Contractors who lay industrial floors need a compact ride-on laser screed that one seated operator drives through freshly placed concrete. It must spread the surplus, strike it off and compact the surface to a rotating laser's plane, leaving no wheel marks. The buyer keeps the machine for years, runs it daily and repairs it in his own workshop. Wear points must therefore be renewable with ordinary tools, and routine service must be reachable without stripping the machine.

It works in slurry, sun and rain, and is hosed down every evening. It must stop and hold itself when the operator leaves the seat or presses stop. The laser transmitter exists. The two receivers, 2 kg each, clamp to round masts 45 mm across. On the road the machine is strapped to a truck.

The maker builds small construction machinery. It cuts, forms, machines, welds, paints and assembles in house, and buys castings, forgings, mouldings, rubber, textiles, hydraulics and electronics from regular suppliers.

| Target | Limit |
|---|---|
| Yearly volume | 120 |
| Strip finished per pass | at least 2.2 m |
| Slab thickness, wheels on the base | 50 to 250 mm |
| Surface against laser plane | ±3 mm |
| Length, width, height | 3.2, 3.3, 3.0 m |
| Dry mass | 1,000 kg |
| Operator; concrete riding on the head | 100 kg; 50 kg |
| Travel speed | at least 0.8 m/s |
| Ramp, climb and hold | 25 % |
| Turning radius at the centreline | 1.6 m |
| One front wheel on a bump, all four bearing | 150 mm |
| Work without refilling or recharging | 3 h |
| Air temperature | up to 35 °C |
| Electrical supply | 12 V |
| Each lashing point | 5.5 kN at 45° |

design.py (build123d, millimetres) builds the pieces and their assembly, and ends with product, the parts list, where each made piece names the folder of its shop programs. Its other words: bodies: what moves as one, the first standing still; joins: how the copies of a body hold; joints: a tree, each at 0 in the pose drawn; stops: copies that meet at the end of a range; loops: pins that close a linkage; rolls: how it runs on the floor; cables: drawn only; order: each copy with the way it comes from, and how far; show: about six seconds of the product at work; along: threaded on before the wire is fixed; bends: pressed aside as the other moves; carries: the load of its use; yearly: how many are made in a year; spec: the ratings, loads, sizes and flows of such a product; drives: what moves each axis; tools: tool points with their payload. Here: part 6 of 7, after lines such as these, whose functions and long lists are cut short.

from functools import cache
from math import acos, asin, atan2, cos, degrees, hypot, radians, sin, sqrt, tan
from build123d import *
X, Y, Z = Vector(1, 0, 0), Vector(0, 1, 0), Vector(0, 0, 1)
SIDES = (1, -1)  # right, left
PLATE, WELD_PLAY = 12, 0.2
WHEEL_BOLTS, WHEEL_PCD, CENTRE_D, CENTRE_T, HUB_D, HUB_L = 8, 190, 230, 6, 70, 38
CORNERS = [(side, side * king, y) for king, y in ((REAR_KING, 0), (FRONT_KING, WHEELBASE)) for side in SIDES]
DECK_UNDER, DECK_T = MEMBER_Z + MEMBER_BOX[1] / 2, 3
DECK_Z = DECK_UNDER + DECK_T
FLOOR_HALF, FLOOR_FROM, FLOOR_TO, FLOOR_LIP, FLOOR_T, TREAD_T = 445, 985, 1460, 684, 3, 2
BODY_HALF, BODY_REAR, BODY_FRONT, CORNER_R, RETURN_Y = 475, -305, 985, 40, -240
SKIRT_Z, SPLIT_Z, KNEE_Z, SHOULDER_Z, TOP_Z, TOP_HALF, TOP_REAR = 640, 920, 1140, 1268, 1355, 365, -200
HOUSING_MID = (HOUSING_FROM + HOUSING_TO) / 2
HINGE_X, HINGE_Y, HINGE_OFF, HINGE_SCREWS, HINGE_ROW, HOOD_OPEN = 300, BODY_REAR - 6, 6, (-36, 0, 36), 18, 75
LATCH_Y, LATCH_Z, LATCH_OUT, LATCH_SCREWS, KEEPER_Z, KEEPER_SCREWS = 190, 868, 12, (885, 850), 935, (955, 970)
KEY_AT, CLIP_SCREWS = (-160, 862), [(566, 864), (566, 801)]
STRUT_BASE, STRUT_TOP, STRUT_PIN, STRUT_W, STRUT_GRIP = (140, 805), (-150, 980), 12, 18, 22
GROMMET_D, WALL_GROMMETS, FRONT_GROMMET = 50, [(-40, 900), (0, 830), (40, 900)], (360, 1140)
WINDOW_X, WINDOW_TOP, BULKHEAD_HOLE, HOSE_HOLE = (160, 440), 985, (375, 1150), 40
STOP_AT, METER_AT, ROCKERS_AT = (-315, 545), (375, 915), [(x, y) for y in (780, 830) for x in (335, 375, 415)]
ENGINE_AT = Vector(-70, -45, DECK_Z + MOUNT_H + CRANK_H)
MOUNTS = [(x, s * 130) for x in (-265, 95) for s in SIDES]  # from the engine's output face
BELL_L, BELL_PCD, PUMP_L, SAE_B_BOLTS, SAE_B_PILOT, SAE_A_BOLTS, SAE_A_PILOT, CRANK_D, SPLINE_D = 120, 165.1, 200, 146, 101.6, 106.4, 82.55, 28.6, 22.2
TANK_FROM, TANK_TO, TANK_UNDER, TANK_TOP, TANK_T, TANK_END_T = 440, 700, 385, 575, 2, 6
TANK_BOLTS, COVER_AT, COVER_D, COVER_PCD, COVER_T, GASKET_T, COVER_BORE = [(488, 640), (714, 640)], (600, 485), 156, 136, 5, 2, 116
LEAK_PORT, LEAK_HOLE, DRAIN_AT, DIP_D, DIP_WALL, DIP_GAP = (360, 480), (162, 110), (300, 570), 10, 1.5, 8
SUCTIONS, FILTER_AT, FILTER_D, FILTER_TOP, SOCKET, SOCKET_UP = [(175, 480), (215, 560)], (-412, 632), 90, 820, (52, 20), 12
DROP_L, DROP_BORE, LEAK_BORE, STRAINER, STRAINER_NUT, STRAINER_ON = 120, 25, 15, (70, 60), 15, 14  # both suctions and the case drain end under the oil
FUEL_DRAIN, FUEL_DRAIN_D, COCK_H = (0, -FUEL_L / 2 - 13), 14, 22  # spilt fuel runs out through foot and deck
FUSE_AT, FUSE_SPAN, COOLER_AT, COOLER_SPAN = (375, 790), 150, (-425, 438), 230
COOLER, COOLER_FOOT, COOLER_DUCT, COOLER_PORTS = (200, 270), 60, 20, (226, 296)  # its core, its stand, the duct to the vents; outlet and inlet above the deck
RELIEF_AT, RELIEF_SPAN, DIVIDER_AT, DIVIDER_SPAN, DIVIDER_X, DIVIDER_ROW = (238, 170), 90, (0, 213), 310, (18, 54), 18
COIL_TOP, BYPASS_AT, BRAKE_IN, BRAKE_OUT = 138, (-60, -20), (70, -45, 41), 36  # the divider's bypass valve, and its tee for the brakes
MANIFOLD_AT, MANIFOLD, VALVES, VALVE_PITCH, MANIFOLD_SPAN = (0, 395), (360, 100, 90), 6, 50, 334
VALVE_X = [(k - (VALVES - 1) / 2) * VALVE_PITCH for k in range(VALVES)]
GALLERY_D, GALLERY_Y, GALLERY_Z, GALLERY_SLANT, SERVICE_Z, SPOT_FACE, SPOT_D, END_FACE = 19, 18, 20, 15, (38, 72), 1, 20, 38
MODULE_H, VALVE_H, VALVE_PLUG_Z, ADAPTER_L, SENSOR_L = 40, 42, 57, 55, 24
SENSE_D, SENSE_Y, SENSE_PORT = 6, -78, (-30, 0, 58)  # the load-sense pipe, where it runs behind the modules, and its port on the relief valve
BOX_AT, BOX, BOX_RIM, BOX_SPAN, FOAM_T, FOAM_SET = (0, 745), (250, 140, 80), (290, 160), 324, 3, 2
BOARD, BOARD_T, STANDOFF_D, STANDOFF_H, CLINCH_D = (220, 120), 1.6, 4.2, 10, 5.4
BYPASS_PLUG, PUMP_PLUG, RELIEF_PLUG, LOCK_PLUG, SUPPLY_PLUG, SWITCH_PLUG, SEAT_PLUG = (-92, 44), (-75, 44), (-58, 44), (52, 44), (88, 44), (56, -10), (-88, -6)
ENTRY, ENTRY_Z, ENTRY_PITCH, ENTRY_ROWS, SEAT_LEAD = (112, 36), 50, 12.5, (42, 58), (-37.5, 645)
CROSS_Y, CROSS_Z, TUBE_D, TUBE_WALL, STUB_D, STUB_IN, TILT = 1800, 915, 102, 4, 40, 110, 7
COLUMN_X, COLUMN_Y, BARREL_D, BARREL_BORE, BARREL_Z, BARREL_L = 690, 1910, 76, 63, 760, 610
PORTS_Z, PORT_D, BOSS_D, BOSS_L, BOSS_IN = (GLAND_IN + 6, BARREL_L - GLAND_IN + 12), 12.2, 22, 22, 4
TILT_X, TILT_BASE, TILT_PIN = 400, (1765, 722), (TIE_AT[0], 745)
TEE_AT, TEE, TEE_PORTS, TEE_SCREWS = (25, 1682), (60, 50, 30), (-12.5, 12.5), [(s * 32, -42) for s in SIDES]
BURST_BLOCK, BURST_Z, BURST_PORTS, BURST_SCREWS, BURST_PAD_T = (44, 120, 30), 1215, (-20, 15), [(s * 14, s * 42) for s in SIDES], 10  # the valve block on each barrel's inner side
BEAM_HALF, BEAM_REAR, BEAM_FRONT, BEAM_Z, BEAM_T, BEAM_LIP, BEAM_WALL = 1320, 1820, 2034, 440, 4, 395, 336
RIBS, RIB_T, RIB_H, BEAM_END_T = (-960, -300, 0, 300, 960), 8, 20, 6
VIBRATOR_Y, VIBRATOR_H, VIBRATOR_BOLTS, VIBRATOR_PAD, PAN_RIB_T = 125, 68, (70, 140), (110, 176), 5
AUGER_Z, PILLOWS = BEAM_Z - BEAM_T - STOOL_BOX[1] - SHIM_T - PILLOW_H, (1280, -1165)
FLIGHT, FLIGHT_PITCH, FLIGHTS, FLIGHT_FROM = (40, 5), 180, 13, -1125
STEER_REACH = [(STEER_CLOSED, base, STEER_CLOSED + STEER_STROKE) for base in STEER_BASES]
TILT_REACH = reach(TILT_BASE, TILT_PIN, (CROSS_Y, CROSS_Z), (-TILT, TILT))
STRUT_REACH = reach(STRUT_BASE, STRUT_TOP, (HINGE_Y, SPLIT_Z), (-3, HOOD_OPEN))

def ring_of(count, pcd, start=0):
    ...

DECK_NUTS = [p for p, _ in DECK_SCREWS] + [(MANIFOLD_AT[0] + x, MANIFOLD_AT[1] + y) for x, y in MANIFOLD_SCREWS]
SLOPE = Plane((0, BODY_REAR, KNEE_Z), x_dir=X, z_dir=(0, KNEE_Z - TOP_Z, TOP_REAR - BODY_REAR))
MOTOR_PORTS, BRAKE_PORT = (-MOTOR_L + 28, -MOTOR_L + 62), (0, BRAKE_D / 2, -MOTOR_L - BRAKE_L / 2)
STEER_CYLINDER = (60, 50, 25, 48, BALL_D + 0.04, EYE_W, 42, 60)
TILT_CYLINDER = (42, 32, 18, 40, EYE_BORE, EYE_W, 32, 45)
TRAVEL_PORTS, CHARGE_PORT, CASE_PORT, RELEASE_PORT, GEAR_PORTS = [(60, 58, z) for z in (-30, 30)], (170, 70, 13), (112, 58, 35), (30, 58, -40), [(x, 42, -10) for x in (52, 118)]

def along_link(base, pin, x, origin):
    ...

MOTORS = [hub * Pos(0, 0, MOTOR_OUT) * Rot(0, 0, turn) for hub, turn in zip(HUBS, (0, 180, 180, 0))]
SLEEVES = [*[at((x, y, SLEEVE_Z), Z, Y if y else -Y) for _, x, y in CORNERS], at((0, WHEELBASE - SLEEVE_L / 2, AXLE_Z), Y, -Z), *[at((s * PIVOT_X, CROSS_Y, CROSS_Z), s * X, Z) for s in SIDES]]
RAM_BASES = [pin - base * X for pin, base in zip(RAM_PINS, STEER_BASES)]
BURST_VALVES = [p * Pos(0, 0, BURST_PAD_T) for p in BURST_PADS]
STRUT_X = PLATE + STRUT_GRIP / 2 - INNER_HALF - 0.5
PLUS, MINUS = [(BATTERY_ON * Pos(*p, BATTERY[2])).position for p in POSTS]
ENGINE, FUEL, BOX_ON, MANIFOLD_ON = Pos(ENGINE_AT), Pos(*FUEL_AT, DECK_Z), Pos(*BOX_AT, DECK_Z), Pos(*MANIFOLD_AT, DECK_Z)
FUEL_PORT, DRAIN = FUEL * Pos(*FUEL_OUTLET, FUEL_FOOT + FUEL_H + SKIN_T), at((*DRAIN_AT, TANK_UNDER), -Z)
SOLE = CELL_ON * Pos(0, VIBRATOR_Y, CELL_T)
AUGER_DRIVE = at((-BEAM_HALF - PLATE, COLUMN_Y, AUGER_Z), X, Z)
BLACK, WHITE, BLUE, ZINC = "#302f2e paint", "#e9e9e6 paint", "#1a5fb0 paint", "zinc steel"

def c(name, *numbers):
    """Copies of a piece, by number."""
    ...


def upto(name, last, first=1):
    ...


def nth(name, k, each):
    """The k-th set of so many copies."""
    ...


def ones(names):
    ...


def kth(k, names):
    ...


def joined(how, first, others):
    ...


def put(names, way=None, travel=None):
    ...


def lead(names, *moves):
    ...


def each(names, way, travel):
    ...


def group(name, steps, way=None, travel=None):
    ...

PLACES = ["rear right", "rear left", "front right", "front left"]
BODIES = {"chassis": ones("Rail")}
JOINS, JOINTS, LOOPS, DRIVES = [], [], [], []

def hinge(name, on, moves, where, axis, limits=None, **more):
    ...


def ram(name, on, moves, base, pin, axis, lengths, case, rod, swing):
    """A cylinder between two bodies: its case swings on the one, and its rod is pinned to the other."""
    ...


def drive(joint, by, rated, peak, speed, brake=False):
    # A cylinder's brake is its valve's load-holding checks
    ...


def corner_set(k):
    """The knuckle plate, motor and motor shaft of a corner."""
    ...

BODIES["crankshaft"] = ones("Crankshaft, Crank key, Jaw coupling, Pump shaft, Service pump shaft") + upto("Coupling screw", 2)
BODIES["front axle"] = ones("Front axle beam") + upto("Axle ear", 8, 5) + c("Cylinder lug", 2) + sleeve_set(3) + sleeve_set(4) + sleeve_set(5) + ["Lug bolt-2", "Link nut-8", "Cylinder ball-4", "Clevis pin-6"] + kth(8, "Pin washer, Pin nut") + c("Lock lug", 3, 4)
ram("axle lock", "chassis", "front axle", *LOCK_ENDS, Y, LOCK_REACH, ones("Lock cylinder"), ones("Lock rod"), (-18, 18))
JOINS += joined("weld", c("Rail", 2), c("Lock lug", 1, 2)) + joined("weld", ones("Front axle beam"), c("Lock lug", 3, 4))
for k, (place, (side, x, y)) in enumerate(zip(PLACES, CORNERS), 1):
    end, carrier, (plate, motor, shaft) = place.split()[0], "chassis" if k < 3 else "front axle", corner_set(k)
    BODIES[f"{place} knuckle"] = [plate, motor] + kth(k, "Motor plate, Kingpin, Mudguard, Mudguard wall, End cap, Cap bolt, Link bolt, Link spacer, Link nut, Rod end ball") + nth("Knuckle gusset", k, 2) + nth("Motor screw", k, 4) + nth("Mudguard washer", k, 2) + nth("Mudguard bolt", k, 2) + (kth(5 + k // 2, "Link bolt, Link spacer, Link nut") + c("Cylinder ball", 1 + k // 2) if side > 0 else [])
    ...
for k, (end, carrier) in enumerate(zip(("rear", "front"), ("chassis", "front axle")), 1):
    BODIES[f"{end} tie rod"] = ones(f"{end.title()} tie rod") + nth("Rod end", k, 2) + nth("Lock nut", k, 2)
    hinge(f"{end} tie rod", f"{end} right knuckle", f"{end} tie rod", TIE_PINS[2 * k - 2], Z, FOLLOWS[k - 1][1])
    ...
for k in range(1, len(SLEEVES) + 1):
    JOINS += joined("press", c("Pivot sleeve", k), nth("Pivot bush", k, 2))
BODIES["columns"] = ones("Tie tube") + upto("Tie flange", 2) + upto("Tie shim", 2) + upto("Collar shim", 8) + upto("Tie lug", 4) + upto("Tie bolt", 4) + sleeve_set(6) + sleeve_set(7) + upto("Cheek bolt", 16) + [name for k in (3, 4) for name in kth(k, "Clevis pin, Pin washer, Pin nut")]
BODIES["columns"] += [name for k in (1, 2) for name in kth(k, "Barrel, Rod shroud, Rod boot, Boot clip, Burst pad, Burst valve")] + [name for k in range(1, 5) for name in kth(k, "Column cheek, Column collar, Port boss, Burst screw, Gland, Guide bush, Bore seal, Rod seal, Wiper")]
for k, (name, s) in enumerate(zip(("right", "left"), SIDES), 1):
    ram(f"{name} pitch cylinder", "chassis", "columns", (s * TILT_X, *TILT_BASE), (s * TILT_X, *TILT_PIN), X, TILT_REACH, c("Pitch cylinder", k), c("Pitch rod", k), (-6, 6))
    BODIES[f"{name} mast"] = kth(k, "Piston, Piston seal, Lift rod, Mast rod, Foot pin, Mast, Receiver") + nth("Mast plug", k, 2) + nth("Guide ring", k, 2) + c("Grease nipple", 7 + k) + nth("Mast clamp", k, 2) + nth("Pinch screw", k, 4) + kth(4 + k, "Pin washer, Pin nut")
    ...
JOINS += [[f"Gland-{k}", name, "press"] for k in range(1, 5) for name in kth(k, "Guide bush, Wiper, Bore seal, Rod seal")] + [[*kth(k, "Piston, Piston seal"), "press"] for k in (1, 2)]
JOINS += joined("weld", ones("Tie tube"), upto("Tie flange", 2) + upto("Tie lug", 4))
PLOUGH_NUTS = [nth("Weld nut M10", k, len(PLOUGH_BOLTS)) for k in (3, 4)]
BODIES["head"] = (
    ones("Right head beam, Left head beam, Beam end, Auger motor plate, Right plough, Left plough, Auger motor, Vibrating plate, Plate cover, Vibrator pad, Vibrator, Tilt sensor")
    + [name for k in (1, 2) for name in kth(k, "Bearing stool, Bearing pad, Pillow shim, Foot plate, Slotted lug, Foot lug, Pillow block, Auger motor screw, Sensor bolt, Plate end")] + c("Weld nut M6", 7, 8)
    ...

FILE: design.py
BODIES["auger"] = ones("Auger tube, Idle journal, Drive journal, Auger coupling, Journal key, Auger motor shaft, Auger key") + upto("Auger flight", FLIGHTS) + upto("Auger disc", 4) + upto("Bearing insert", 2) + upto("Insert screw", 2) + c("Coupling screw", 3, 4)
hinge("auger", "head", "auger", (0, COLUMN_Y, AUGER_Z), X)
drive("auger", ones("Auger motor, Auger motor shaft"), 250, 330, 900)
BODIES["eccentric"] = ones("Vibrator rotor")
hinge("vibrator", "head", "eccentric", (SOLE * Pos(0, 0, PLATE + VIBRATOR_H)).position, X)
drive("vibrator", ones("Vibrator, Vibrator rotor"), 0.5, 1.5, 18000)
JOINS += joined("weld", ones("Left head beam"), ones("Right head beam, Auger motor plate") + upto("Head rib", 3) + c("Bearing stool", 2)) + joined("weld", ones("Right head beam"), upto("Head rib", 5, 3) + ones("Bearing stool, Beam end") + c("Weld nut M6", 7, 8))
JOINS += joined("weld", ones("Foot plate"), upto("Slotted lug", 2)) + joined("weld", c("Foot plate", 2), upto("Foot lug", 2))
JOINS += joined("weld", ones("Plate cover"), ones("Vibrating plate, Vibrator pad")) + joined("weld", ones("Vibrating plate, Plate cover"), upto("Plate rib", 2) + upto("Isolator rib", 4) + upto("Plate end", 2)) + joined("weld", ones("Vibrator pad"), upto("Plate rib", 2))
JOINS += [[f"Isolator bracket-{k}", f"Head rib-{rib}", "weld"] for k, rib in enumerate((4, 5, 2, 1), 1)]
for k, name in enumerate(("Right", "Left"), 1):
    JOINS += joined("weld", ones(f"{name} head beam"), nth("Isolator bracket", k, 2)) + joined("weld", ones(f"{name} plough"), nth("Jack lug", k, 2) + PLOUGH_NUTS[k - 1])
JOINS += joined("weld", ones("Auger tube"), upto("Auger flight", FLIGHTS) + c("Auger disc", 1, 3)) + joined("weld", ones("Idle journal"), c("Auger disc", 1, 2)) + joined("weld", ones("Drive journal"), c("Auger disc", 3, 4))

# Hood. Each toggle latch is drawn with its lever fixed and only its loop swinging
BODIES["hood"] = ones("Hood shell, Hood back, Hood slope, Hood pull") + [name for k in (1, 2) for name in kth(k, "Hood hinge leaf, Hood handle, Latch keeper")] + upto("Handle screw", 8, 5) + upto("Hinge screw", 14, 7) + upto("Hinge nut", 8) + upto("Latch screw", 8, 5) + upto("Latch nut", 4) + kth(2, "Strut stud, Strut pad")
for k, (name, s) in enumerate(zip(("right", "left"), SIDES), 1):
    BODIES[f"{name} latch"] = c("Latch loop", k)
    hinge(f"{name} latch", "chassis", f"{name} latch", (s * (BODY_HALF + LATCH_OUT), LATCH_Y, LATCH_Z), s * Y, (0, 160), holds_by=kth(k, "Latch base, Latch loop"))
hinge("hood", "chassis", "hood", (0, HINGE_Y, SPLIT_Z), X, (0, HOOD_OPEN), after={"right latch": 90, "left latch": 90}, holds_by=ones("Gas spring, Gas spring rod"))
# The gas spring hangs rod down, so that its oil damps the last of the opening; the unlatched hood stays shut until it is lifted
ram("gas spring", "hood", "chassis", (STRUT_X, *STRUT_TOP), (STRUT_X, *STRUT_BASE), X, STRUT_REACH, ones("Gas spring"), ones("Gas spring rod"), (-HOOD_OPEN - 8, 1))
JOINS += joined("weld", ones("Hood shell"), ones("Hood back, Hood slope") + c("Strut pad", 2)) + [[*ones("Hood back, Hood slope"), "weld"]]

# Frame, tanks, housings and canopy: MIG seams, stitched on sheet
JOINS += joined("weld", upto("Rail", 2), upto("Long member", 2) + upto("Short member", 3) + ones("Floor member") + upto("Axle hanger", 2))
JOINS += [[f"Rail-{k}", name, "weld"] for k in (1, 2) for name in kth(k, "Deck bearer, Axle pad, Rock stop")] + joined("weld", ones("Rear axle beam"), upto("Axle pad", 2)) + [["Front axle beam-1", "Pivot sleeve-5", "weld"]]
JOINS += joined("weld", ones("Deck"), upto("Long member", 2) + ones("Short member, Right side plate, Left side plate, Rear skirt, Bulkhead")) + joined("weld", ones("Right side plate, Left side plate"), ones("Rear skirt, Hoop"))
JOINS += joined("weld", ones("Hoop"), ones("Bulkhead") + upto("Post socket", 2)) + [[*ones("Left side plate, Strut pad"), "weld"], [*ones("Rock pin, Pin flag"), "weld"]]
ARM_NUTS = upto("Weld nut M8", 2) + c("Weld nut M6", 9, 10)
UNDER_DECK = upto("Weld nut M10", len(MOUNTS)) + upto("Weld nut M8", 2 + len(DECK_NUTS), 3)
JOINS += joined("weld", UNDER_DECK + upto("Step rib", 2) + ones("Battery tray"), ones("Deck")) + joined("weld", ones("Arm deck"), ARM_NUTS) + joined("weld", ones("Floor"), upto("Weld nut M6", 4))
JOINS += joined("weld", ones("Bulkhead"), c("Weld nut M6", 5, 6)) + joined("weld", ones("Rear skirt"), upto("Weld nut M5", 18, 13))
JOINS += joined("weld", ones("Floor"), ones("Floor member") + kth(2, "Long member, Short member")) + joined("weld", upto("Arm plate", 2) + ones("Arm deck"), c("Short member", 2, 3)) + joined("weld", c("Short member", 3), upto("Base lug", 4))
JOINS += joined("weld", ones("Crossbeam"), upto("Arm plate", 2) + upto("Lashing eye", 2) + upto("Tube disc", 4)) + [[f"Pitch stub-{k}", name, "press"] for k in (1, 2) for name in nth("Tube disc", k, 2)]
JOINS += [[f"Rail-{k}", f"Lashing eye-{2 + k}", "weld"] for k in (1, 2)]
JOINS += joined("weld", ones("Oil tank, Oil tank lid"), upto("Oil tank end", 2)) + joined("weld", ones("Oil tank lid"), ones("Oil tank, Oil neck") + upto("Tank socket", 4)) + [["Oil tank-1", "Port boss-6", "weld"]]
JOINS += joined("weld", upto("Fuel tank half", 2), ones("Fuel tank foot, Fuel tank top")) + [[*upto("Fuel tank half", 2), "weld"]] + joined("weld", ones("Fuel tank top"), ["Fuel neck-1", "Port boss-5"]) + [["Port boss-5", "Dip tube-1", "weld"]]
JOINS += [["Oil neck-1", "Filler cap-1", "press"], ["Fuel neck-1", "Fuel cap-1", "press"], ["Left housing-1", "Neck grommet-1", "snap"]] + [[*ones("Battery, Fused terminal"), "clamp"]]
JOINS += joined("weld", ones("Control box, Control box rim"), upto("Control box end", 2)) + [[*ones("Control box, Control box rim"), "weld"], [*ones("Control box, Entry plate"), "snap"], ["Seat box-1", "Seat grommet-1", "snap"]]
JOINS += joined("press", ones("Control box"), upto("Standoff", 6)) + joined("press", ones("Control box rim"), upto("Lid nut", 4))
for k, name in enumerate(("Right", "Left"), 1):
    JOINS += joined("weld", ones(f"{name} housing"), kth(k, "Console wall, Console back, Console front")) + [[*kth(k, "Console wall, Console front"), "weld"]]
    JOINS += joined("weld", ones(f"{name} side plate"), kth(k, "Step, Step rib, Housing tab") + nth("Weld nut M5", k, 2)) + joined("weld", c("Console front", k), nth("Weld nut M5", 1 + k, 4)) + joined("weld", c("Oil tank end", k), nth("Weld nut M10", 2 + k, 2))
    JOINS += joined("snap", c("Console wall", k), nth("Grommet", k, 3)) + [[f"Console front-{k}", f"Grommet-{6 + k}", "snap"]]
    JOINS += joined("weld", ones(f"{name} post"), ones("Canopy bar") + kth(k, "Roof side, Roof brace")) + joined("weld", c("Roof side", k), upto("Roof end", 2) + upto("Roof bow", 2) + c("Roof brace", k)) + [[f"{name} post-1", f"Post plug-{k}", "press"]]
SIDE_NUTS, SIDE_SCREWS = upto("Weld nut M5", 28, 19), upto("Hatch screw", 18, 9)
JOINS += joined("weld", ones("Left housing"), SIDE_NUTS + ones("Fuel wall")) + [["Fuel wall-1", "Console wall-2", "weld"]] + joined("snap", ones("Fuel wall"), c("Grommet", 9, 10))
JOINS += joined("snap", ones("Deck"), upto("Deck grommet", 2) + ones("Suction grommet")) + joined("snap", ones("Bulkhead"), upto("Bulkhead grommet", 2))
# Meter, stop button and key switch are held by their own ring nuts and clamps, drawn as barbs
JOINS += joined("snap", ones("Right housing"), ones("Voltmeter") + upto("Rocker switch", 6)) + [[*ones("Left housing, Stop button"), "snap"], [*ones("Right side plate, Key switch"), "snap"]]
JOINS += joined("sew", ones("Roof cloth"), upto("Side valance", 2) + ones("Front valance, Rear valance"))


def bushed(k, way):
    """The two bushes and the nipple of a sleeve whose axis runs along way."""
    return put(c("Pivot bush", 2 * k - 1), -way, 40) + put(c("Pivot bush", 2 * k), way, 40) + put(c("Grease nipple", k), Plane(SLEEVES[k - 1]).x_dir, 30)


def with_nuts(plate, nuts, behind, way, travel):
    """A plate gets what is welded behind it, and then goes on."""
    return group(plate.lower(), put(ones(plate)) + put(nuts, behind, 15), way, travel)


def axle_steps(end, first):
    steps = put(ones(f"{end} axle beam")) + put(c("Axle ear", 2 * first - 1, 2 * first + 1), Z, 30) + put(c("Axle ear", 2 * first, 2 * first + 2), -Z, 30)
    return steps + put(c("Pivot sleeve", first, first + 1), Z, 140) + put(c("Cylinder lug", 1 + first // 2), -Z, 30)


def shaft_end(name, shaft, discs, way):
    return group(name, put(shaft) + put(discs[1:], -way, 30) + put(discs[:1], way, 170), way, 140)

def corner_steps(k, out):
    plate, *motor = corner_set(k)
    knuckle = put([plate]) + put(c("Motor plate", k), -Z, 30) + put(nth("Knuckle gusset", k, 2), -out, 100) + put(c("Kingpin", k), Z, 30)
    knuckle += put(motor, -out, 320) + put(nth("Motor screw", k, 4), -out, 40) + put(c("Thrust washer", 2 * k - 1), Z, 140)
    return group(f"knuckle {k}", knuckle, -Z, 160) + put(c("Thrust washer", 2 * k), Z, 20) + put(c("End cap", k), Z, 20) + put(c("Cap bolt", k), Z, 35)


def wheel_steps(k, out):
    steps = group(f"mudguard {k}", put(c("Mudguard wall", k)) + put(c("Mudguard", k), out, 30), out, 130) + put(nth("Mudguard washer", k, 2), out, 10) + put(nth("Mudguard bolt", k, 2), out, 20) + put(c("Hub key", k), -Z, 20)
    steps += group(f"hub {k}", put(c("Hub", k)) + put(c("Hub flange", k), out, 40), out, 90) + put(c("Hub washer", k), out, 40) + put(c("Hub nut", k), out, 40)
    wheel = put(c("Wheel disc", k)) + put(c("Wheel centre", k), out, 20) + put(c("Rim", k), out, 80) + put(c("Rim lip", 2 * k - 1), -out, 15) + put(c("Rim lip", 2 * k), out, 15) + put(c("Tyre", k), out, 100)
    return steps + group(f"wheel {k}", wheel, out, 130) + put(nth("Wheel bolt", k, WHEEL_BOLTS), out, 35)


def steering_steps(k, end):
    rod = put(ones(f"{end} tie rod"))
    for n, s in zip((2 * k - 1, 2 * k), SIDES):
        rod += group(f"rod end {n}", put(kth(n, "Rod end, Rod end ball")) + put(c("Lock nut", n), -s * X, 40), s * X, 40)
    steps = group(f"tie rod {k}", rod, -Y, 70) + put(kth(k, "Steering cylinder, Steering rod") + c("Cylinder ball", k, 2 + k), Y, 80)
    links = 2 * k - 1, 2 * k, 4 + k
    steps += put(c("Link spacer", *links[:2]), -Y, 60) + put(c("Link spacer", 4 + k), Y, 60)
    return steps + put(c("Link bolt", *links), Z, 85) + put(c("Lug bolt", k), -Z, 70) + put(c("Link nut", *links), -Z, 35) + put(c("Link nut", 6 + k), Z, 35)


def gland_steps(n, way):
    steps = put(c("Gland", n)) + (put(c("Rod shroud", n // 2), way, 30) if n % 2 == 0 else []) + put(c("Guide bush", n), -way, 90)
    return group(f"gland {n}", steps + put(c("Bore seal", n), -way, 45) + put(c("Rod seal", n), way, 130) + put(c("Wiper", n), way, 130), way, 520)


def column_steps(k, out):
    piston = put(c("Piston", k)) + put(c("Piston seal", k), Z, 70) + [{"put": nth("Guide ring", k, 2), "in_place": "wound"}] + put(c("Mast rod", k), Z, 50) + put(c("Lift rod", k), -Z, 50)
    column = put(c("Barrel", k)) + put(c("Column collar", 2 * k - 1), -Z, 80) + put(c("Column collar", 2 * k), Z, 420) + put(nth("Port boss", k, 2), Y, 20) + put(c("Burst pad", k), -out, 20)
    column += group(f"piston {k}", piston, Z, 850) + gland_steps(2 * k - 1, Z) + gland_steps(2 * k, -Z) + put(c("Rod boot", k), -Z, 140) + put(c("Boot clip", k), -Z, 140) + put(c("Grease nipple", 7 + k), out, 15)
    column += put(c("Burst valve", k), -out, 20) + put(nth("Burst screw", k, 2), -out, 50)
    bracket = put(c("Pivot sleeve", 5 + k)) + put(c("Column cheek", 2 * k - 1), -out, 30) + put(c("Column cheek", 2 * k), out, 30) + bushed(5 + k, out)
    bracket += group(f"column {k}", column, Y, 200) + put(nth("Collar shim", k, 4), Y, 180) + put(nth("Cheek bolt", 2 * k - 1, 4), X, 35) + put(nth("Cheek bolt", 2 * k, 4), -X, 35)
    return put(c("Pitch stub", k), out, 80) + put(c("Thrust washer", 9 + 2 * k), out, 140) + group(f"bracket {k}", bracket, out, 150) + put(c("Thrust washer", 10 + 2 * k), out, 20) + put(c("End cap", 5 + k), out, 20) + put(c("Cap bolt", 5 + k), out, 35)


def pinned(pin, n, way):
    return put(pin, -way, 130) + put(c("Pin washer", n), way, 32) + put(c("Pin nut", n), way, 30)


def housing_steps(k, name, out):
    steps = put(ones(f"{name} housing")) + put(c("Console back", k), -Z, 130) + (put(SIDE_NUTS, X, 15) + put(ones("Fuel wall"), X, 220) if k == 2 else [])
    steps += put(c("Console wall", k), -out, 30) + put(c("Console front", k), Y, 30) + put(nth("Weld nut M5", 1 + k, 4), -Y, 15) + (put(c("Grommet", 9, 10), -Y, 15) if k == 2 else [])
    steps += put(c("Console hatch", k), Y, 20) + put(nth("Hatch screw", k, 4), Y, 20) + put(nth("Grommet", k, 3), -out, 15) + put(c("Grommet", 6 + k), Y, 15) + put(c("Joystick", k), -Z, 620) + put(nth("Joystick screw", k, 4), Z, 20)
    steps += put(ones("Voltmeter") + upto("Rocker switch", 6) if k == 1 else ones("Stop button"), Z, 60)
    return group(f"{name.lower()} housing", steps, Z, 650) + put(nth("Deck bolt", k, 3), Z, 25)


def cover_steps(k, out):
    cover = put(c("Tank cover", k)) + put(kth(k, "Cover handle, Sight glass"), out, 20) + put(nth("Handle screw seal", k, 2), -out, 10) + put(nth("Handle screw", k, 2), -out, 20)
    return put(c("Cover gasket", k), out, 20) + group(f"tank cover {k}", cover, out, 30) + put(nth("Cover bolt seal", k, 6), out, 10) + put(nth("Cover bolt", k, 6), out, 25)


def mast_steps(k):
    return each(nth("Mast clamp", k, 2), Z, 120) + put(c("Mast", k), Z, 100) + put(nth("Pinch screw", k, 4), X, 70) + put(c("Receiver", k), Z, 520) + put(c("Mast plug", 2 * k - 1), Z, 25) + put(c("Mast plug", 2 * k), -Z, 25)


OUTWARD = [(1, X), (2, -X)]
SOLE_UP = Plane(SOLE).z_dir
FRAME = (
    put(upto("Rail", 2)) + put(upto("Long member", 2) + upto("Short member", 3) + ones("Floor member"), Z, 30) + put(upto("Deck bearer", 2), Z, 90)
    + put(c("Lock lug", 1, 2), -X, 30) + put(upto("Axle pad", 2) + upto("Rock stop", 2) + upto("Axle hanger", 2), -Z, 30) + group("rear axle", axle_steps("Rear", 1), -Z, 60)
    + with_nuts("Deck", UNDER_DECK, -Z, Z, 100) + put(ones("Battery tray"), Z, 30) + with_nuts("Floor", upto("Weld nut M6", 4), -Z, Z, 100) + with_nuts("Arm deck", ARM_NUTS, -Z, Z, 30) + put(upto("Base lug", 4), Y, 30) + put(ones("Arm plate"), X, 30) + put(c("Arm plate", 2), -X, 30)
    + group("crossbeam", put(ones("Crossbeam")) + each(c("Tube disc", 2, 1), X, 80) + each(c("Tube disc", 4, 3), -X, 80), X, 1250) + put(upto("Lashing eye", 2), Z, 40) + put(c("Lashing eye", 3, 4), -Z, 40)
    + with_nuts("Right side plate", ones("Step rib, Housing tab") + c("Weld nut M5", 1, 2), -X, X, 60) + with_nuts("Left side plate", kth(2, "Step rib, Housing tab") + c("Weld nut M5", 3, 4) + ones("Strut pad"), X, -X, 60)
    + with_nuts("Rear skirt", upto("Weld nut M5", 18, 13), Y, -Y, 90) + with_nuts("Bulkhead", c("Weld nut M6", 5, 6), -Y, Z, 180) + put(ones("Hoop"), Z, 450)
    + put(ones("Step, Post socket"), X, 30) + put(kth(2, "Step, Post socket"), -X, 30)
)
OIL_TANK = (
    put(ones("Oil tank")) + put(c("Port boss", 6), -Z, 20) + put(ones("Oil tank lid"), Z, 30) + put(ones("Oil neck") + upto("Tank socket", 4), Z, 30)
    + [step for k, out in OUTWARD for step in put(c("Oil tank end", k), out, 30) + put(nth("Weld nut M10", 2 + k, 2), -out, 15)] + put(upto("Suction pipe", 2) + ones("Case drain pipe"), Z, 250) + put(ones("Drain plug"), -Z, 20)
    + [step for k, (_, y) in enumerate(SUCTIONS, 1) for step in lead(c("Tank strainer", k), -STRAINER_NUT * Z, 100 * X, (0, COVER_AT[0] - y, 60), 250 * X)]  # through the right cover's opening
)
FUEL_TANK = put(ones("Fuel tank foot")) + put(ones("Fuel tank half"), X, 30) + put(c("Fuel tank half", 2), -X, 30) + put(ones("Fuel tank top"), Z, 30) + put(ones("Fuel neck"), Z, 30) + group("fuel outlet", put(c("Port boss", 5)) + put(ones("Dip tube"), -Z, 20), Z, 350) + put(ones("Fuel cock"), Z, 20)
POWER_UNIT = (
    put(ones("Engine, Crankshaft")) + put(ones("Crank key"), Y, 20) + put(ones("Jaw coupling"), X, 160) + put(ones("Coupling screw"), Z, 25) + put(ones("Bell housing"), X, 170)
    + [step for k, p in enumerate(ring_of(4, 300, 45), 1) for step in lead(c("Flange screw", k), 33 * X, (0, 2 * p[0], 0))]
    + put(ones("Travel pump, Pump shaft"), X, 60) + put(upto("Pump screw", 2), X, 35) + lead(c("Coupling screw", 2), 60 * Z, 200 * Y) + put(ones("Service pump, Service pump shaft"), X, 45) + put(c("Flange screw", 5, 6), X, 35)
)
CONTROLLER = (
    put(ones("Control box")) + put(upto("Standoff", 6), -Z, 20) + put(ones("Control box end"), X, 20) + put(c("Control box end", 2), -X, 20) + with_nuts("Control box rim", upto("Lid nut", 4), -Z, Z, 20)
    + put(ones("Entry plate"), -Y, 15) + put(ones("Controller board"), Z, 90) + put(upto("Board screw", 6), Z, 15)
)
AUGER = (
    put(ones("Auger tube")) + each(upto("Auger flight", FLIGHTS), X, 2500) + shaft_end("idle end", ones("Idle journal"), c("Auger disc", 1, 2), X) + shaft_end("drive end", ones("Drive journal"), c("Auger disc", 3, 4), -X)
    + put(ones("Pillow block, Bearing insert"), X, 70) + put(kth(2, "Pillow block, Bearing insert"), -X, 120) + put(ones("Insert screw"), -Y, 15) + put(c("Insert screw", 2), Y, 15)
    + put(ones("Journal key"), Z, 15) + put(ones("Auger coupling"), -X, 60) + put(c("Coupling screw", 4), -Y, 25)
)
PAN = (
    put(ones("Vibrating plate")) + put(ones("Plate cover"), Z, 230) + put(ones("Plate end"), X, 15) + put(c("Plate end", 2), -X, 15) + put(ones("Vibrator pad"), Z, 30) + put(upto("Plate rib", 2) + upto("Isolator rib", 4), Z, 230)
    + put(ones("Vibrator, Vibrator rotor"), SOLE_UP, 30) + put(upto("Lock washer", 4), SOLE_UP, 10) + put(upto("Vibrator screw", 4), SOLE_UP, 30)
)
HEAD = (
    put(ones("Right head beam")) + put(c("Weld nut M6", 7, 8), -Z, 15) + put(ones("Left head beam"), -X, 30) + put(upto("Head rib", len(RIBS)), Z, 220) + put(upto("Bearing stool", 2), -Z, 120) + put(ones("Auger motor plate"), -X, 30)
    + put(ones("Beam end"), X, 20) + put(upto("Isolator bracket", 4), Y, 40)
    + with_nuts("Right plough", upto("Jack lug", 2) + PLOUGH_NUTS[0], -Y, -Z, 200) + with_nuts("Left plough", c("Jack lug", 3, 4) + PLOUGH_NUTS[1], -Y, -Z, 200)
    + put(upto("Jack screw", 4), Z, 60) + put(upto("Jack nut", 4), Z, 70) + put(upto("Plough washer", 8), Y, 10) + put(upto("Plough bolt", 8), Y, 35) + [step for k, out in OUTWARD for step in put(nth("Isolator", k, 4), out, 20)]
    + group("right foot", put(ones("Foot plate")) + put(upto("Slotted lug", 2), Z, 30), Z, 30) + group("left foot", put(c("Foot plate", 2)) + put(upto("Foot lug", 2), Z, 30), Z, 30)
    + put(upto("Foot bolt", 8) + upto("Bearing pad", 2) + ones("Tilt sensor"), Z, 40) + put(upto("Foot nut", 8), -Z, 25) + put(upto("Sensor bolt", 2), Z, 20)
    + put(upto("Pillow shim", 2), -Z, 160) + group("auger", AUGER, Vector(0, -0.1, -1).normalized(), 220) + put(upto("Pillow washer", 4), -Z, 130) + put(upto("Pillow bolt", 4), -Z, 190) + put(upto("Pillow nut", 4), Z, 70)
    + group("auger drive", put(ones("Auger motor, Auger motor shaft")) + put(ones("Auger key"), Z, 50), -X, 70) + put(upto("Auger motor screw", 2), -X, 30) + put(c("Coupling screw", 3), -Y, 100)
    + group("vibrating plate", PAN, -Z, 200) + [step for k, out in OUTWARD for step in put(nth("Lock washer", 1 + k, 4), out, 10) + put(nth("Isolator bolt", k, 4), out, 25)]
)
HOOD = (
    put(ones("Hood shell")) + put(ones("Hood back"), -Y, 50) + put(ones("Hood slope"), SLOPE.z_dir, 30) + put(c("Strut pad", 2), X, 20) + put(ones("Hood pull"), -Y, 30) + put(c("Hinge screw", 13, 14), -Y, 20) + put(c("Hinge nut", 7, 8), Y, 15)
    + [step for k in (1, 2) for step in put(kth(k, "Fixed hinge leaf, Hood hinge leaf"), -Y, 20)] + put(upto("Hinge screw", 12, 7), -Y, 20) + put(upto("Hinge nut", 6), Y, 15)
    + put(ones("Gas spring, Gas spring rod"), X, 30) + put(c("Strut stud", 2), X, 45)
    + [step for k, out in OUTWARD for step in put(kth(k, "Hood handle, Latch keeper"), out, 20) + put(nth("Handle screw", 2 + k, 2), -out, 20) + put(nth("Latch screw", 2 + k, 2), out, 20) + put(nth("Latch nut", k, 2), -out, 15)]
)
CANOPY = (
    put(ones("Canopy bar")) + put(ones("Right post"), X, 30) + put(ones("Left post"), -X, 30)
    + group("roof", put(upto("Roof end", 2) + upto("Roof bow", 2)) + put(ones("Roof side"), X, 30) + put(c("Roof side", 2), -X, 30), Z, 30) + put(ones("Roof brace"), X, 40) + put(c("Roof brace", 2), -X, 40)
    + group("cover", put(ones("Roof cloth")) + put(ones("Side valance"), X, 20) + put(c("Side valance", 2), -X, 20) + put(ones("Front valance"), Y, 20) + put(ones("Rear valance"), -Y, 20), Z, 320)
    + put(nth("Cloth screw", 1, 3), X, 20) + put(nth("Cloth screw", 2, 3), -X, 20) + put(c("Cloth screw", 7, 8), Y, 20) + put(c("Cloth screw", 9, 10), -Y, 20)
)
ORDER = (
    FRAME + bushed(1, Z) + bushed(2, Z) + put(upto("Deck grommet", 2) + ones("Suction grommet"), Z, 700) + put(upto("Bulkhead grommet", 2), Y, 800) + put(upto("Clip screw", 2), X, 20) + put(upto("Clip nut", 2), -X, 15)
    + group("oil tank", OIL_TANK, -Z, 520) + put(upto("Tank washer", 4), Z, 40) + [step for k, out in OUTWARD for step in put(nth("Tank bolt", k, 2), out, 35) + cover_steps(k, out)] + put(ones("Return filter"), Z, 400)
    + group("front axle", axle_steps("Front", 3) + put(c("Lock lug", 3, 4), Z, 30) + put(c("Pivot sleeve", 5), Y, 130) + bushed(3, Z) + bushed(4, Z) + bushed(5, Y) + put(c("Thrust washer", 9), -Y, 15) + put(c("Thrust washer", 10), Y, 15), -Z, 150)
    + group("rock pin", put(ones("Rock pin")) + put(ones("Pin flag"), -Y, 20), -Y, 160) + put(ones("Flag bolt"), -Y, 30) + put(c("End cap", 5), Y, 20) + put(c("Cap bolt", 5), Y, 35)
    + lead(ones("Lock cylinder, Lock rod"), (-50, 0, 30), 90 * Y, -330 * Z) + pinned(c("Clevis pin", 5), 7, Y) + pinned(c("Clevis pin", 6), 8, Y)
    + [step for k, (side, _, _) in enumerate(CORNERS, 1) for step in corner_steps(k, side * X)] + steering_steps(1, "Rear") + steering_steps(2, "Front")
    + [step for k, (side, _, _) in enumerate(CORNERS, 1) for step in wheel_steps(k, side * X)]
    + put(upto("Engine mount", 4), Z, 35) + group("power unit", POWER_UNIT, Z, 700) + [step for k, way in enumerate((Y, -Y, X, X), 1) for step in lead(c("Mount nut", k), 18 * Z, 100 * way, 700 * Z)]
    + put(ones("Heat shield"), Z, 420) + put(upto("Shield screw", 2), X, 20)
    + group("fuel tank", FUEL_TANK, Z, 200) + put(ones("Fuse box, Oil cooler, Relief valve, Filler cap"), Z, 700) + lead(ones("Flow divider"), 430 * Z, -60 * Y, 200 * Z) + put(ones("Battery"), Z, 600) + put(upto("Battery clamp", 2) + ones("Fused terminal"), Z, 600)
    + group("valve block", put(ones("Manifold")) + put(ones("Oil sensor"), -X, 30) + put(upto("Hose adapter", 2 * VALVES), Y, 20) + put(upto("Valve module", VALVES), Z, 20) + put(upto("Valve", 4) + ones("Auger valve, Pitch valve"), Z, 30) + put(upto("Valve screw", 4 * VALVES), Z, 100), Z, 220) + put(upto("Manifold screw", 2), Z, 125)
    + group("controller", CONTROLLER, Z, 200) + put(upto("Deck bolt", 22, 7), Z, 700) + put(ones("Lid gasket"), Z, 20) + put(ones("Control lid"), Z, 20) + put(upto("Lid screw", 4), Z, 15)
    + group("hood", HOOD, Z, 450) + put(upto("Hinge screw", 6), -Y, 20) + lead(ones("Strut stud"), 42 * X, 48 * Y, 125 * Z, 620 * X, 130 * Y, 600 * Z)
    + [step for k, out in OUTWARD for step in put(kth(k, "Latch base, Latch grip, Latch loop"), out, 30) + put(nth("Latch screw", k, 2), out, 20)]
    + housing_steps(1, "Right", X) + housing_steps(2, "Left", -X) + put(["Cooler cover-1", "Console hatch-3"], -X, 20) + put(SIDE_SCREWS, -X, 20) + put(ones("Neck grommet"), Z, 25) + put(ones("Fuel cap"), Z, 620) + put(ones("Key switch"), X, 60)
    + group("seat", put(ones("Seat box")) + put(ones("Seat grommet"), Z, 15) + put(ones("Seat"), Z, 60) + put(upto("Seat bolt", 4), -Z, 25), Z, 650) + put(c("Deck bolt", 23, 24), Z, 28) + put(upto("Seat box bolt", 2), Y, 20)
    + put(ones("Tread plate, Tee block, Bus junction"), Z, 20) + put(upto("Tread screw", 4) + upto("Tee bolt", 2) + upto("Junction bolt", 2), Z, 25)
    + column_steps(1, X) + column_steps(2, -X)
    + group("tie tube", put(ones("Tie tube")) + each(c("Tie lug", 2, 1), X, 300) + each(c("Tie lug", 3, 4), -X, 300) + put(ones("Tie flange"), X, 20) + put(c("Tie flange", 2), -X, 20), Y, 90) + put(upto("Tie shim", 2), Y, 90) + put(c("Tie bolt", 1, 2), -X, 35) + put(c("Tie bolt", 3, 4), X, 35)
    + [step for k, out in OUTWARD for step in put(kth(k, "Pitch cylinder, Pitch rod"), -Z, 90) + pinned(c("Clevis pin", k), k, out) + pinned(c("Clevis pin", 2 + k), 2 + k, out)]
    + group("head", HEAD, -Z, 100) + pinned(ones("Foot pin"), 5, Y) + pinned(c("Foot pin", 2), 6, Y) + mast_steps(1) + mast_steps(2)
    + group("canopy", CANOPY, Z, 450) + put(upto("Post bolt", 2), -Y, 60) + put(upto("Post nut", 2), Y, 20) + put(upto("Post plug", 2), -Z, 25)
)


BEND = 3.3  # diameters
HOSE, PIPE, LEAD, LIVE = "black rubber", ZINC, "black plastic", "#c0281e plastic"
SUCTION_D, PRESSURE_D, RETURN_D = 36, 20, 22  # bores 25, 13 and 16: the gear pump's 29 L/min run at 1, 3.6 and 2.4 m/s
ARCH_X = -1170  # where hoses and leads come down on the head


def cable(d, finish, *stretches):
    """Each stretch is a body and the corners of a run that is clipped to it; between two stretches the cable hangs free."""
    through = []
    for body, *corners in stretches:
        corners = [Vector(p) for p in corners]
        ways = [(b - a).normalized() for a, b in zip(corners, corners[1:])]
        marks = [(corners[0], ways[0])]
        for p, before, after in zip(corners[1:], ways, ways[1:]):
            back = BEND * d * tan(radians(before.get_angle(after)) / 2)
            marks += [(p - before * back, before), (p + after * back, after)]
        marks.append((corners[-1], ways[-1]))
        through += [[body, [round(v, 1) for v in p], [round(v, 3) for v in way]] for p, way in marks]
    return {"d": d, "finish": finish, "through": through}


def fixed(d, finish, *corners):
    return cable(d, finish, ("chassis", *corners))


def port(place, point, way, out):
    """The last two corners of a run that ends in a port."""
    return [(place * Pos(Vector(point) + way * out)).position, (place * Pos(point)).position]


PUMP_ON, GEAR_ON = ENGINE * Pos(BELL_L, 0, 0), ENGINE * Pos(BELL_L + PUMP_L, 0, 0)
PORT_Y, END_X, GALLERY_AT = MANIFOLD_AT[1] + MANIFOLD[1] / 2 - SPOT_FACE + ADAPTER_L, MANIFOLD[0] / 2 - SPOT_FACE, DECK_Z + GALLERY_Z
P_Y, T_Y = MANIFOLD_AT[1] - GALLERY_Y, MANIFOLD_AT[1] + GALLERY_Y
WHEEL_LANE, HOSE_LANES, LEAD_LANE, RISER_Y = 602, (630, 655), 678, 1570  # between the rails, and up through the arm deck
(LOW_IN, HIGH_IN), HEADER_TOP = [DECK_Z + z for z in ENTRY_ROWS], DECK_Z + STANDOFF_H + BOARD_T + 9.2
FUSE_Y, PLUG_Z = FUSE_AT[1] - 30, DECK_Z + MANIFOLD[2] + MODULE_H + VALVE_PLUG_Z


def from_valve(k, j, lane):
    """From port j of valve k, down through the deck to a lane between the rails."""
    x, y, z = VALVE_X[k], PORT_Y + 52 + 25 * j, DECK_Z + SERVICE_Z[j]
    return (x, PORT_Y, z), (x, y, z), (x, y, lane)


def from_board(plug, place, z, y):
    """From a plug through its place in the entry plate, counted from the middle, and on to y."""
    u, v, x = BOX_AT[0] + plug[0], BOX_AT[1] + plug[1], BOX_AT[0] + place * ENTRY_PITCH
    return (u, v, HEADER_TOP), (u, v, z), *([(x, BOX_AT[1] - BOX[1] / 2 + 16, z)] if abs(u - x) > 0.1 else []), (x, y, z)


def ram_port(place, sizes, lengths, j, out):
    return port(place, ((sizes[6] + 14, lengths[0] - sizes[7] - 14)[j], sizes[0] / 2 + 14, 0), Y, out)


def to_head(x, lane, z, way):
    """Up through the arm deck and onto the crossbeam; from there a long arch, which the lifts' whole stroke doesn't stretch, falls to the head's left end."""
    return [(x, RISER_Y, lane), (x, RISER_Y, z), (x, CROSS_Y - 40, z), (x + 20, CROSS_Y + 20, z + 40)], [(ARCH_X - 30, way + 75, 600), (ARCH_X, way, 510)]


def travel_hoses():
    """Closed circuit: pump, flow divider, and a pair to each wheel."""
    rear, front, top = DIVIDER_AT[1] - DIVIDER_ROW, DIVIDER_AT[1] + DIVIDER_ROW, DECK_Z + 70
    runs = []
    for point, x, y in zip(TRAVEL_PORTS, (0, -50), (rear, front)):
        start = (PUMP_ON * Pos(point)).position
        runs.append(fixed(16, HOSE, start, (start.X, y, start.Z), (x, y, start.Z), (x, y, top)))
    for k, (motor, (s, _, _)) in enumerate(zip(MOTORS, CORNERS)):
        for j, x in enumerate(DIVIDER_X):
            if k < 2:
                run = (s * x, rear, DECK_Z), (s * x, rear, 585), (s * (9 + 41 * j), 215 + 15 * j, 510 + 20 * j)
            else:
                run = (s * x, front, DECK_Z), (s * x, front, WHEEL_LANE), (s * x, 800 - 30 * j, WHEEL_LANE), (s * (x + 20), 800 - 30 * j, 500)
            runs.append(cable(16, HOSE, ("chassis", *run), (f"{PLACES[k]} knuckle", *port(motor, (0, 64, MOTOR_PORTS[j]), Y, 40))))
    return runs


def brake_hoses():
    """Charge pressure from the pump's release valve, through the tee in the divider's block, to the two front brakes."""
    start, end = (PUMP_ON * Pos(RELEASE_PORT)).position, Vector(*DIVIDER_AT, DECK_Z) + Vector(BRAKE_IN)
    runs = [fixed(10, HOSE, start, start + 50 * Y, end - 45 * Y, end)]
    for place, motor, s in zip(PLACES[2:], MOTORS[2:], SIDES):
        x, y = s * BRAKE_OUT, DIVIDER_AT[1]
        runs.append(cable(10, HOSE, ("chassis", (x, y, DECK_Z), (x, y, WHEEL_LANE), (x, 960, WHEEL_LANE), (x, 885, 520)), (f"{place} knuckle", *port(motor, BRAKE_PORT, Y, 40))))
    return runs


def supply_hoses():
    """Tank, pumps, relief valve, manifold, cooler, filter, tank; the load-sense pipe; the travel pump's case drain; and the fuel line."""
    (x, y), foot = RELIEF_AT, TANK_TOP + SOCKET_UP + 16
    outlet, case, cock = (GEAR_ON * Pos(GEAR_PORTS[1])).position, (PUMP_ON * Pos(CASE_PORT)).position, (FUEL_PORT * Pos(0, -30, BOSS_L + COCK_H)).position
    cooled, hot = [Vector(COOLER_AT[0], COOLER_AT[1] + COOLER[0] / 2, DECK_Z + z) for z in COOLER_PORTS]
    sense, wall_y, wall_z = Vector(x, y, DECK_Z) + Vector(SENSE_PORT), HOUSING_MID + WALL_GROMMETS[0][0], WALL_GROMMETS[0][1]
    tee_y, tee_z = MANIFOLD_AT[1] + SENSE_Y, DECK_Z + MANIFOLD[2] + MODULE_H / 2
    return [
        fixed(22, HOSE, (*SUCTIONS[0], foot), (*SUCTIONS[0], 940), *port(PUMP_ON, CHARGE_PORT, Y, 200)),
        fixed(SUCTION_D, HOSE, (*SUCTIONS[1], foot), (*SUCTIONS[1], 905), (250, 280, 905), *port(GEAR_ON, GEAR_PORTS[0], Y, 130)),
        fixed(PRESSURE_D, HOSE, outlet, (outlet.X, 90, outlet.Z), (400, y, DECK_Z + 40), (x + 30, y, DECK_Z + 40)),
        fixed(PRESSURE_D, HOSE, (x, y + 25, GALLERY_AT), (x, 240, GALLERY_AT), (254, P_Y, GALLERY_AT), (END_X, P_Y, GALLERY_AT)),
        fixed(RETURN_D, HOSE, (x, y + 25, DECK_Z + 52), (x, 290, DECK_Z + 52), (278, T_Y, GALLERY_AT), (END_X, T_Y, GALLERY_AT)),
        fixed(RETURN_D, HOSE, (-END_X, T_Y, GALLERY_AT), (-261, T_Y, GALLERY_AT), (-233, wall_y + 13, wall_z + 9), (-372, wall_y + 13, wall_z + 9), (hot.X, 680, hot.Z), hot),
        fixed(RETURN_D, HOSE, cooled, (*FILTER_AT, cooled.Z), (*FILTER_AT, FILTER_TOP)),
        fixed(SENSE_D, PIPE, (VALVE_X[0] - 7, tee_y, tee_z), (175, tee_y, tee_z), (175, y, tee_z), (175, y, sense.Z), sense),
        fixed(16, HOSE, case, (*LEAK_HOLE, case.Z), (*LEAK_HOLE, 665), (LEAK_HOLE[0], 380, 665), (*LEAK_PORT, 665), (*LEAK_PORT, foot)),
        fixed(10, HOSE, cock, (cock.X, 600, cock.Z), (-BULKHEAD_HOLE[0], 330, BULKHEAD_HOLE[1]), (-BULKHEAD_HOLE[0], 215, BULKHEAD_HOLE[1]), (-350, 150, 1200), (-350, ENGINE_AT.Y + 95, 1200)),
    ]


def service_hoses():
    """A pair from each valve: left lift, rear steering, auger, pitch, front steering, right lift."""
    rams = [Pos(p) for p in RAM_BASES]
    runs = []
    for j in (0, 1):
        lane, x, y = HOSE_LANES[j], VALVE_X, 340 + 30 * j
        back = from_valve(1, j, HOSE_LANES[1 - j]) + ((x[1], y, HOSE_LANES[1 - j]), (x[1], y, 540))
        runs.append(cable(13, HOSE, ("chassis", *back), ("rear steering cylinder case", *ram_port(rams[0], STEER_CYLINDER, STEER_REACH[0], j, 40))))
        y = 1590 + 30 * j
        runs.append(cable(13, HOSE, ("chassis", *from_valve(4, j, lane), (x[4], y, lane), (x[4], y, 570)), ("front steering cylinder case", *ram_port(rams[1], STEER_CYLINDER, STEER_REACH[1], j, 30))))
        y, z, tee, foot = RISER_Y + 12 - 24 * j, 845 + 22 * j, TEE_AT[1] + TEE_PORTS[j], DECK_UNDER + FLOOR_T
        runs.append(fixed(13, HOSE, *from_valve(3, j, lane), (x[3], y, lane), (x[3], y, z), (TEE_AT[0], tee, z), (TEE_AT[0], tee, foot + TEE[2])))
        for name, s in zip(("right", "left"), SIDES):
            low, turn, high = foot + TEE[2] / 2, s * (TILT_X - 40 * j), 826
            branch = (TEE_AT[0] + s * TEE[0] / 2, tee, low), (s * 200, tee, low), (turn, tee, high), (turn, TILT_BASE[0] - 52 + 40 * j, high + 7)
            runs.append(cable(13, HOSE, ("chassis", *branch), (f"{name} pitch cylinder case", *ram_port(along_link(TILT_BASE, TILT_PIN, s * TILT_X, TILT_BASE), TILT_CYLINDER, TILT_REACH, j, 6))))
        end, way, level = AUGER_DRIVE.position.X - (36, 70)[j], BEAM_FRONT + 36 + 22 * j, 480
        rise, fall = to_head(x[2], lane, 1005 + 24 * j, way)
        rise[:2] = [(x[2], RISER_Y + 12 - 24 * j, p[2]) for p in rise[:2]]
        runs.append(cable(15, HOSE, ("chassis", *from_valve(2, j, lane), *rise), ("head", *fall[:1], (ARCH_X - 40, way, level), (end, way, level), (end, COLUMN_Y, level), (end, COLUMN_Y, AUGER_Z + 56))))
        for s, block_on in zip(SIDES, BURST_VALVES):
            valve, z, y, x, out = s * VALVE_X[-1], DECK_Z + SERVICE_Z[j], HOUSING_MID + 48 - 16 * j, s * (FRONT_GROMMET[0] - 8 + 16 * j), FRONT_GROMMET[1]
            run = (valve, PORT_Y, z), (valve, PORT_Y + 56 - 30 * j, z), (valve, y, 900), (x, y, 900), (x, y, out), (x, 1030, out), (x, 1090, out + 20 + 8 * j)
            runs.append(cable(13, HOSE, ("chassis", *run), ("columns", *port(block_on, (0, BURST_PORTS[j], BURST_BLOCK[2]), Z, 40))))
            stub, clear = (block_on * Pos(0, (j - 0.5) * BURST_BLOCK[1], BURST_BLOCK[2] / 2)).position, (1030, BARREL_Z + PORTS_Z[1] + 10)[j]
            mouth = Vector(s * COLUMN_X, COLUMN_Y + BARREL_D / 2 + BOSS_L, BARREL_Z + PORTS_Z[j])
            turn = (stub.X - s * 6, mouth.Y + 36, mouth.Z) if j else (mouth.X, mouth.Y + 36, clear)
            runs.append(cable(10, PIPE, ("columns", stub, (stub.X, stub.Y, clear), turn, mouth + 36 * Y, mouth)))
    return runs


def power_leads():
    plus, minus, fused = PLUS + 18 * Z, MINUS + 18 * Z, PLUS + Vector(0, 37, 28)
    (hole_x, hole_z), (key_y, key_z), box_top = BULKHEAD_HOLE, KEY_AT, DECK_Z + 70
    way, level = BEAM_FRONT + 16, BEAM_Z + RIB_H + 6
    rise, fall = to_head(-58, LEAD_LANE, 990, way)
    return [
        fixed(9, LIVE, fused, (fused.X, fused.Y, hole_z + 8), (hole_x + 4, 330, hole_z + 8), (420, 620, 1000), (420, FUSE_AT[1], 1000), (420, FUSE_AT[1], box_top)),
        fixed(9, LEAD, minus + Vector(8, 0, -9), (300, minus.Y, minus.Z - 9), (300, minus.Y, hole_z), (hole_x - 8, 190, hole_z), (hole_x - 8, 330, hole_z), (400, 600, 975), (400, 770, 975), (400, 770, box_top)),
        fixed(10, LIVE, plus, (plus.X, plus.Y, 1060), (340, -100, 1060), (340, 170, 1060), (-85, 170, 1060), (-85, 80, ENGINE_AT.Z - 30), (-135, 80, ENGINE_AT.Z - 30)),
        fixed(10, LEAD, minus, (minus.X, minus.Y, 1085), (minus.X, 200, 1085), (-105, 200, 1085), (-105, 130, 975), (-105, 55, 975)),
        fixed(8, LEAD, (420, FUSE_Y, 800), (420, 520, 800), (hole_x + 5, 330, hole_z - 7), (hole_x + 5, 200, hole_z - 7), (452, -40, key_z), (452, key_y + 9, key_z)),
        fixed(8, LEAD, (436, key_y + 9, key_z), (436, -105, key_z), (380, -135, 845), (-20, -135, 845), (ENGINE_AT.X, -115, 850)),
        fixed(9, LEAD, (330, FUSE_Y, 826), (330, 634, 826), (200, 634, 826), *from_board(SUPPLY_PLUG, 4, HIGH_IN, 634)[::-1]),
        fixed(6, LEAD, (345, FUSE_Y, 826), (345, 622, 840), (-300, 622, 840), (-300, 622, 1150), (*STOP_AT, 1230), (*STOP_AT, TOP_Z - 50)),
        fixed(6, LEAD, (375, FUSE_Y, 826), (375, 612, 830), (-302, 612, 830), (-302, COOLER_AT[1], 830), (-302, COOLER_AT[1], DECK_Z + 200), (COOLER_AT[0] + 100, COOLER_AT[1], DECK_Z + 200)),
        fixed(5, LEAD, (395, FUSE_AT[1] + 15, DECK_Z + 70), (395, FUSE_AT[1] + 15, 1000), (395, METER_AT[1], 1200), (*METER_AT, 1260), (*METER_AT, TOP_Z - 45)),
        cable(9, LEAD, ("chassis", (360, FUSE_Y, 818), (360, 620, 818), (62, 620, 818), (62, 620, LEAD_LANE), (56, 1480, LEAD_LANE), (-58, 1480, LEAD_LANE), *rise), ("head", fall[0], (ARCH_X + 30, way, level), (0, way, level), *port(SOLE, (0, 0, PLATE + VIBRATOR_H + 84), Z, 70))),
    ]
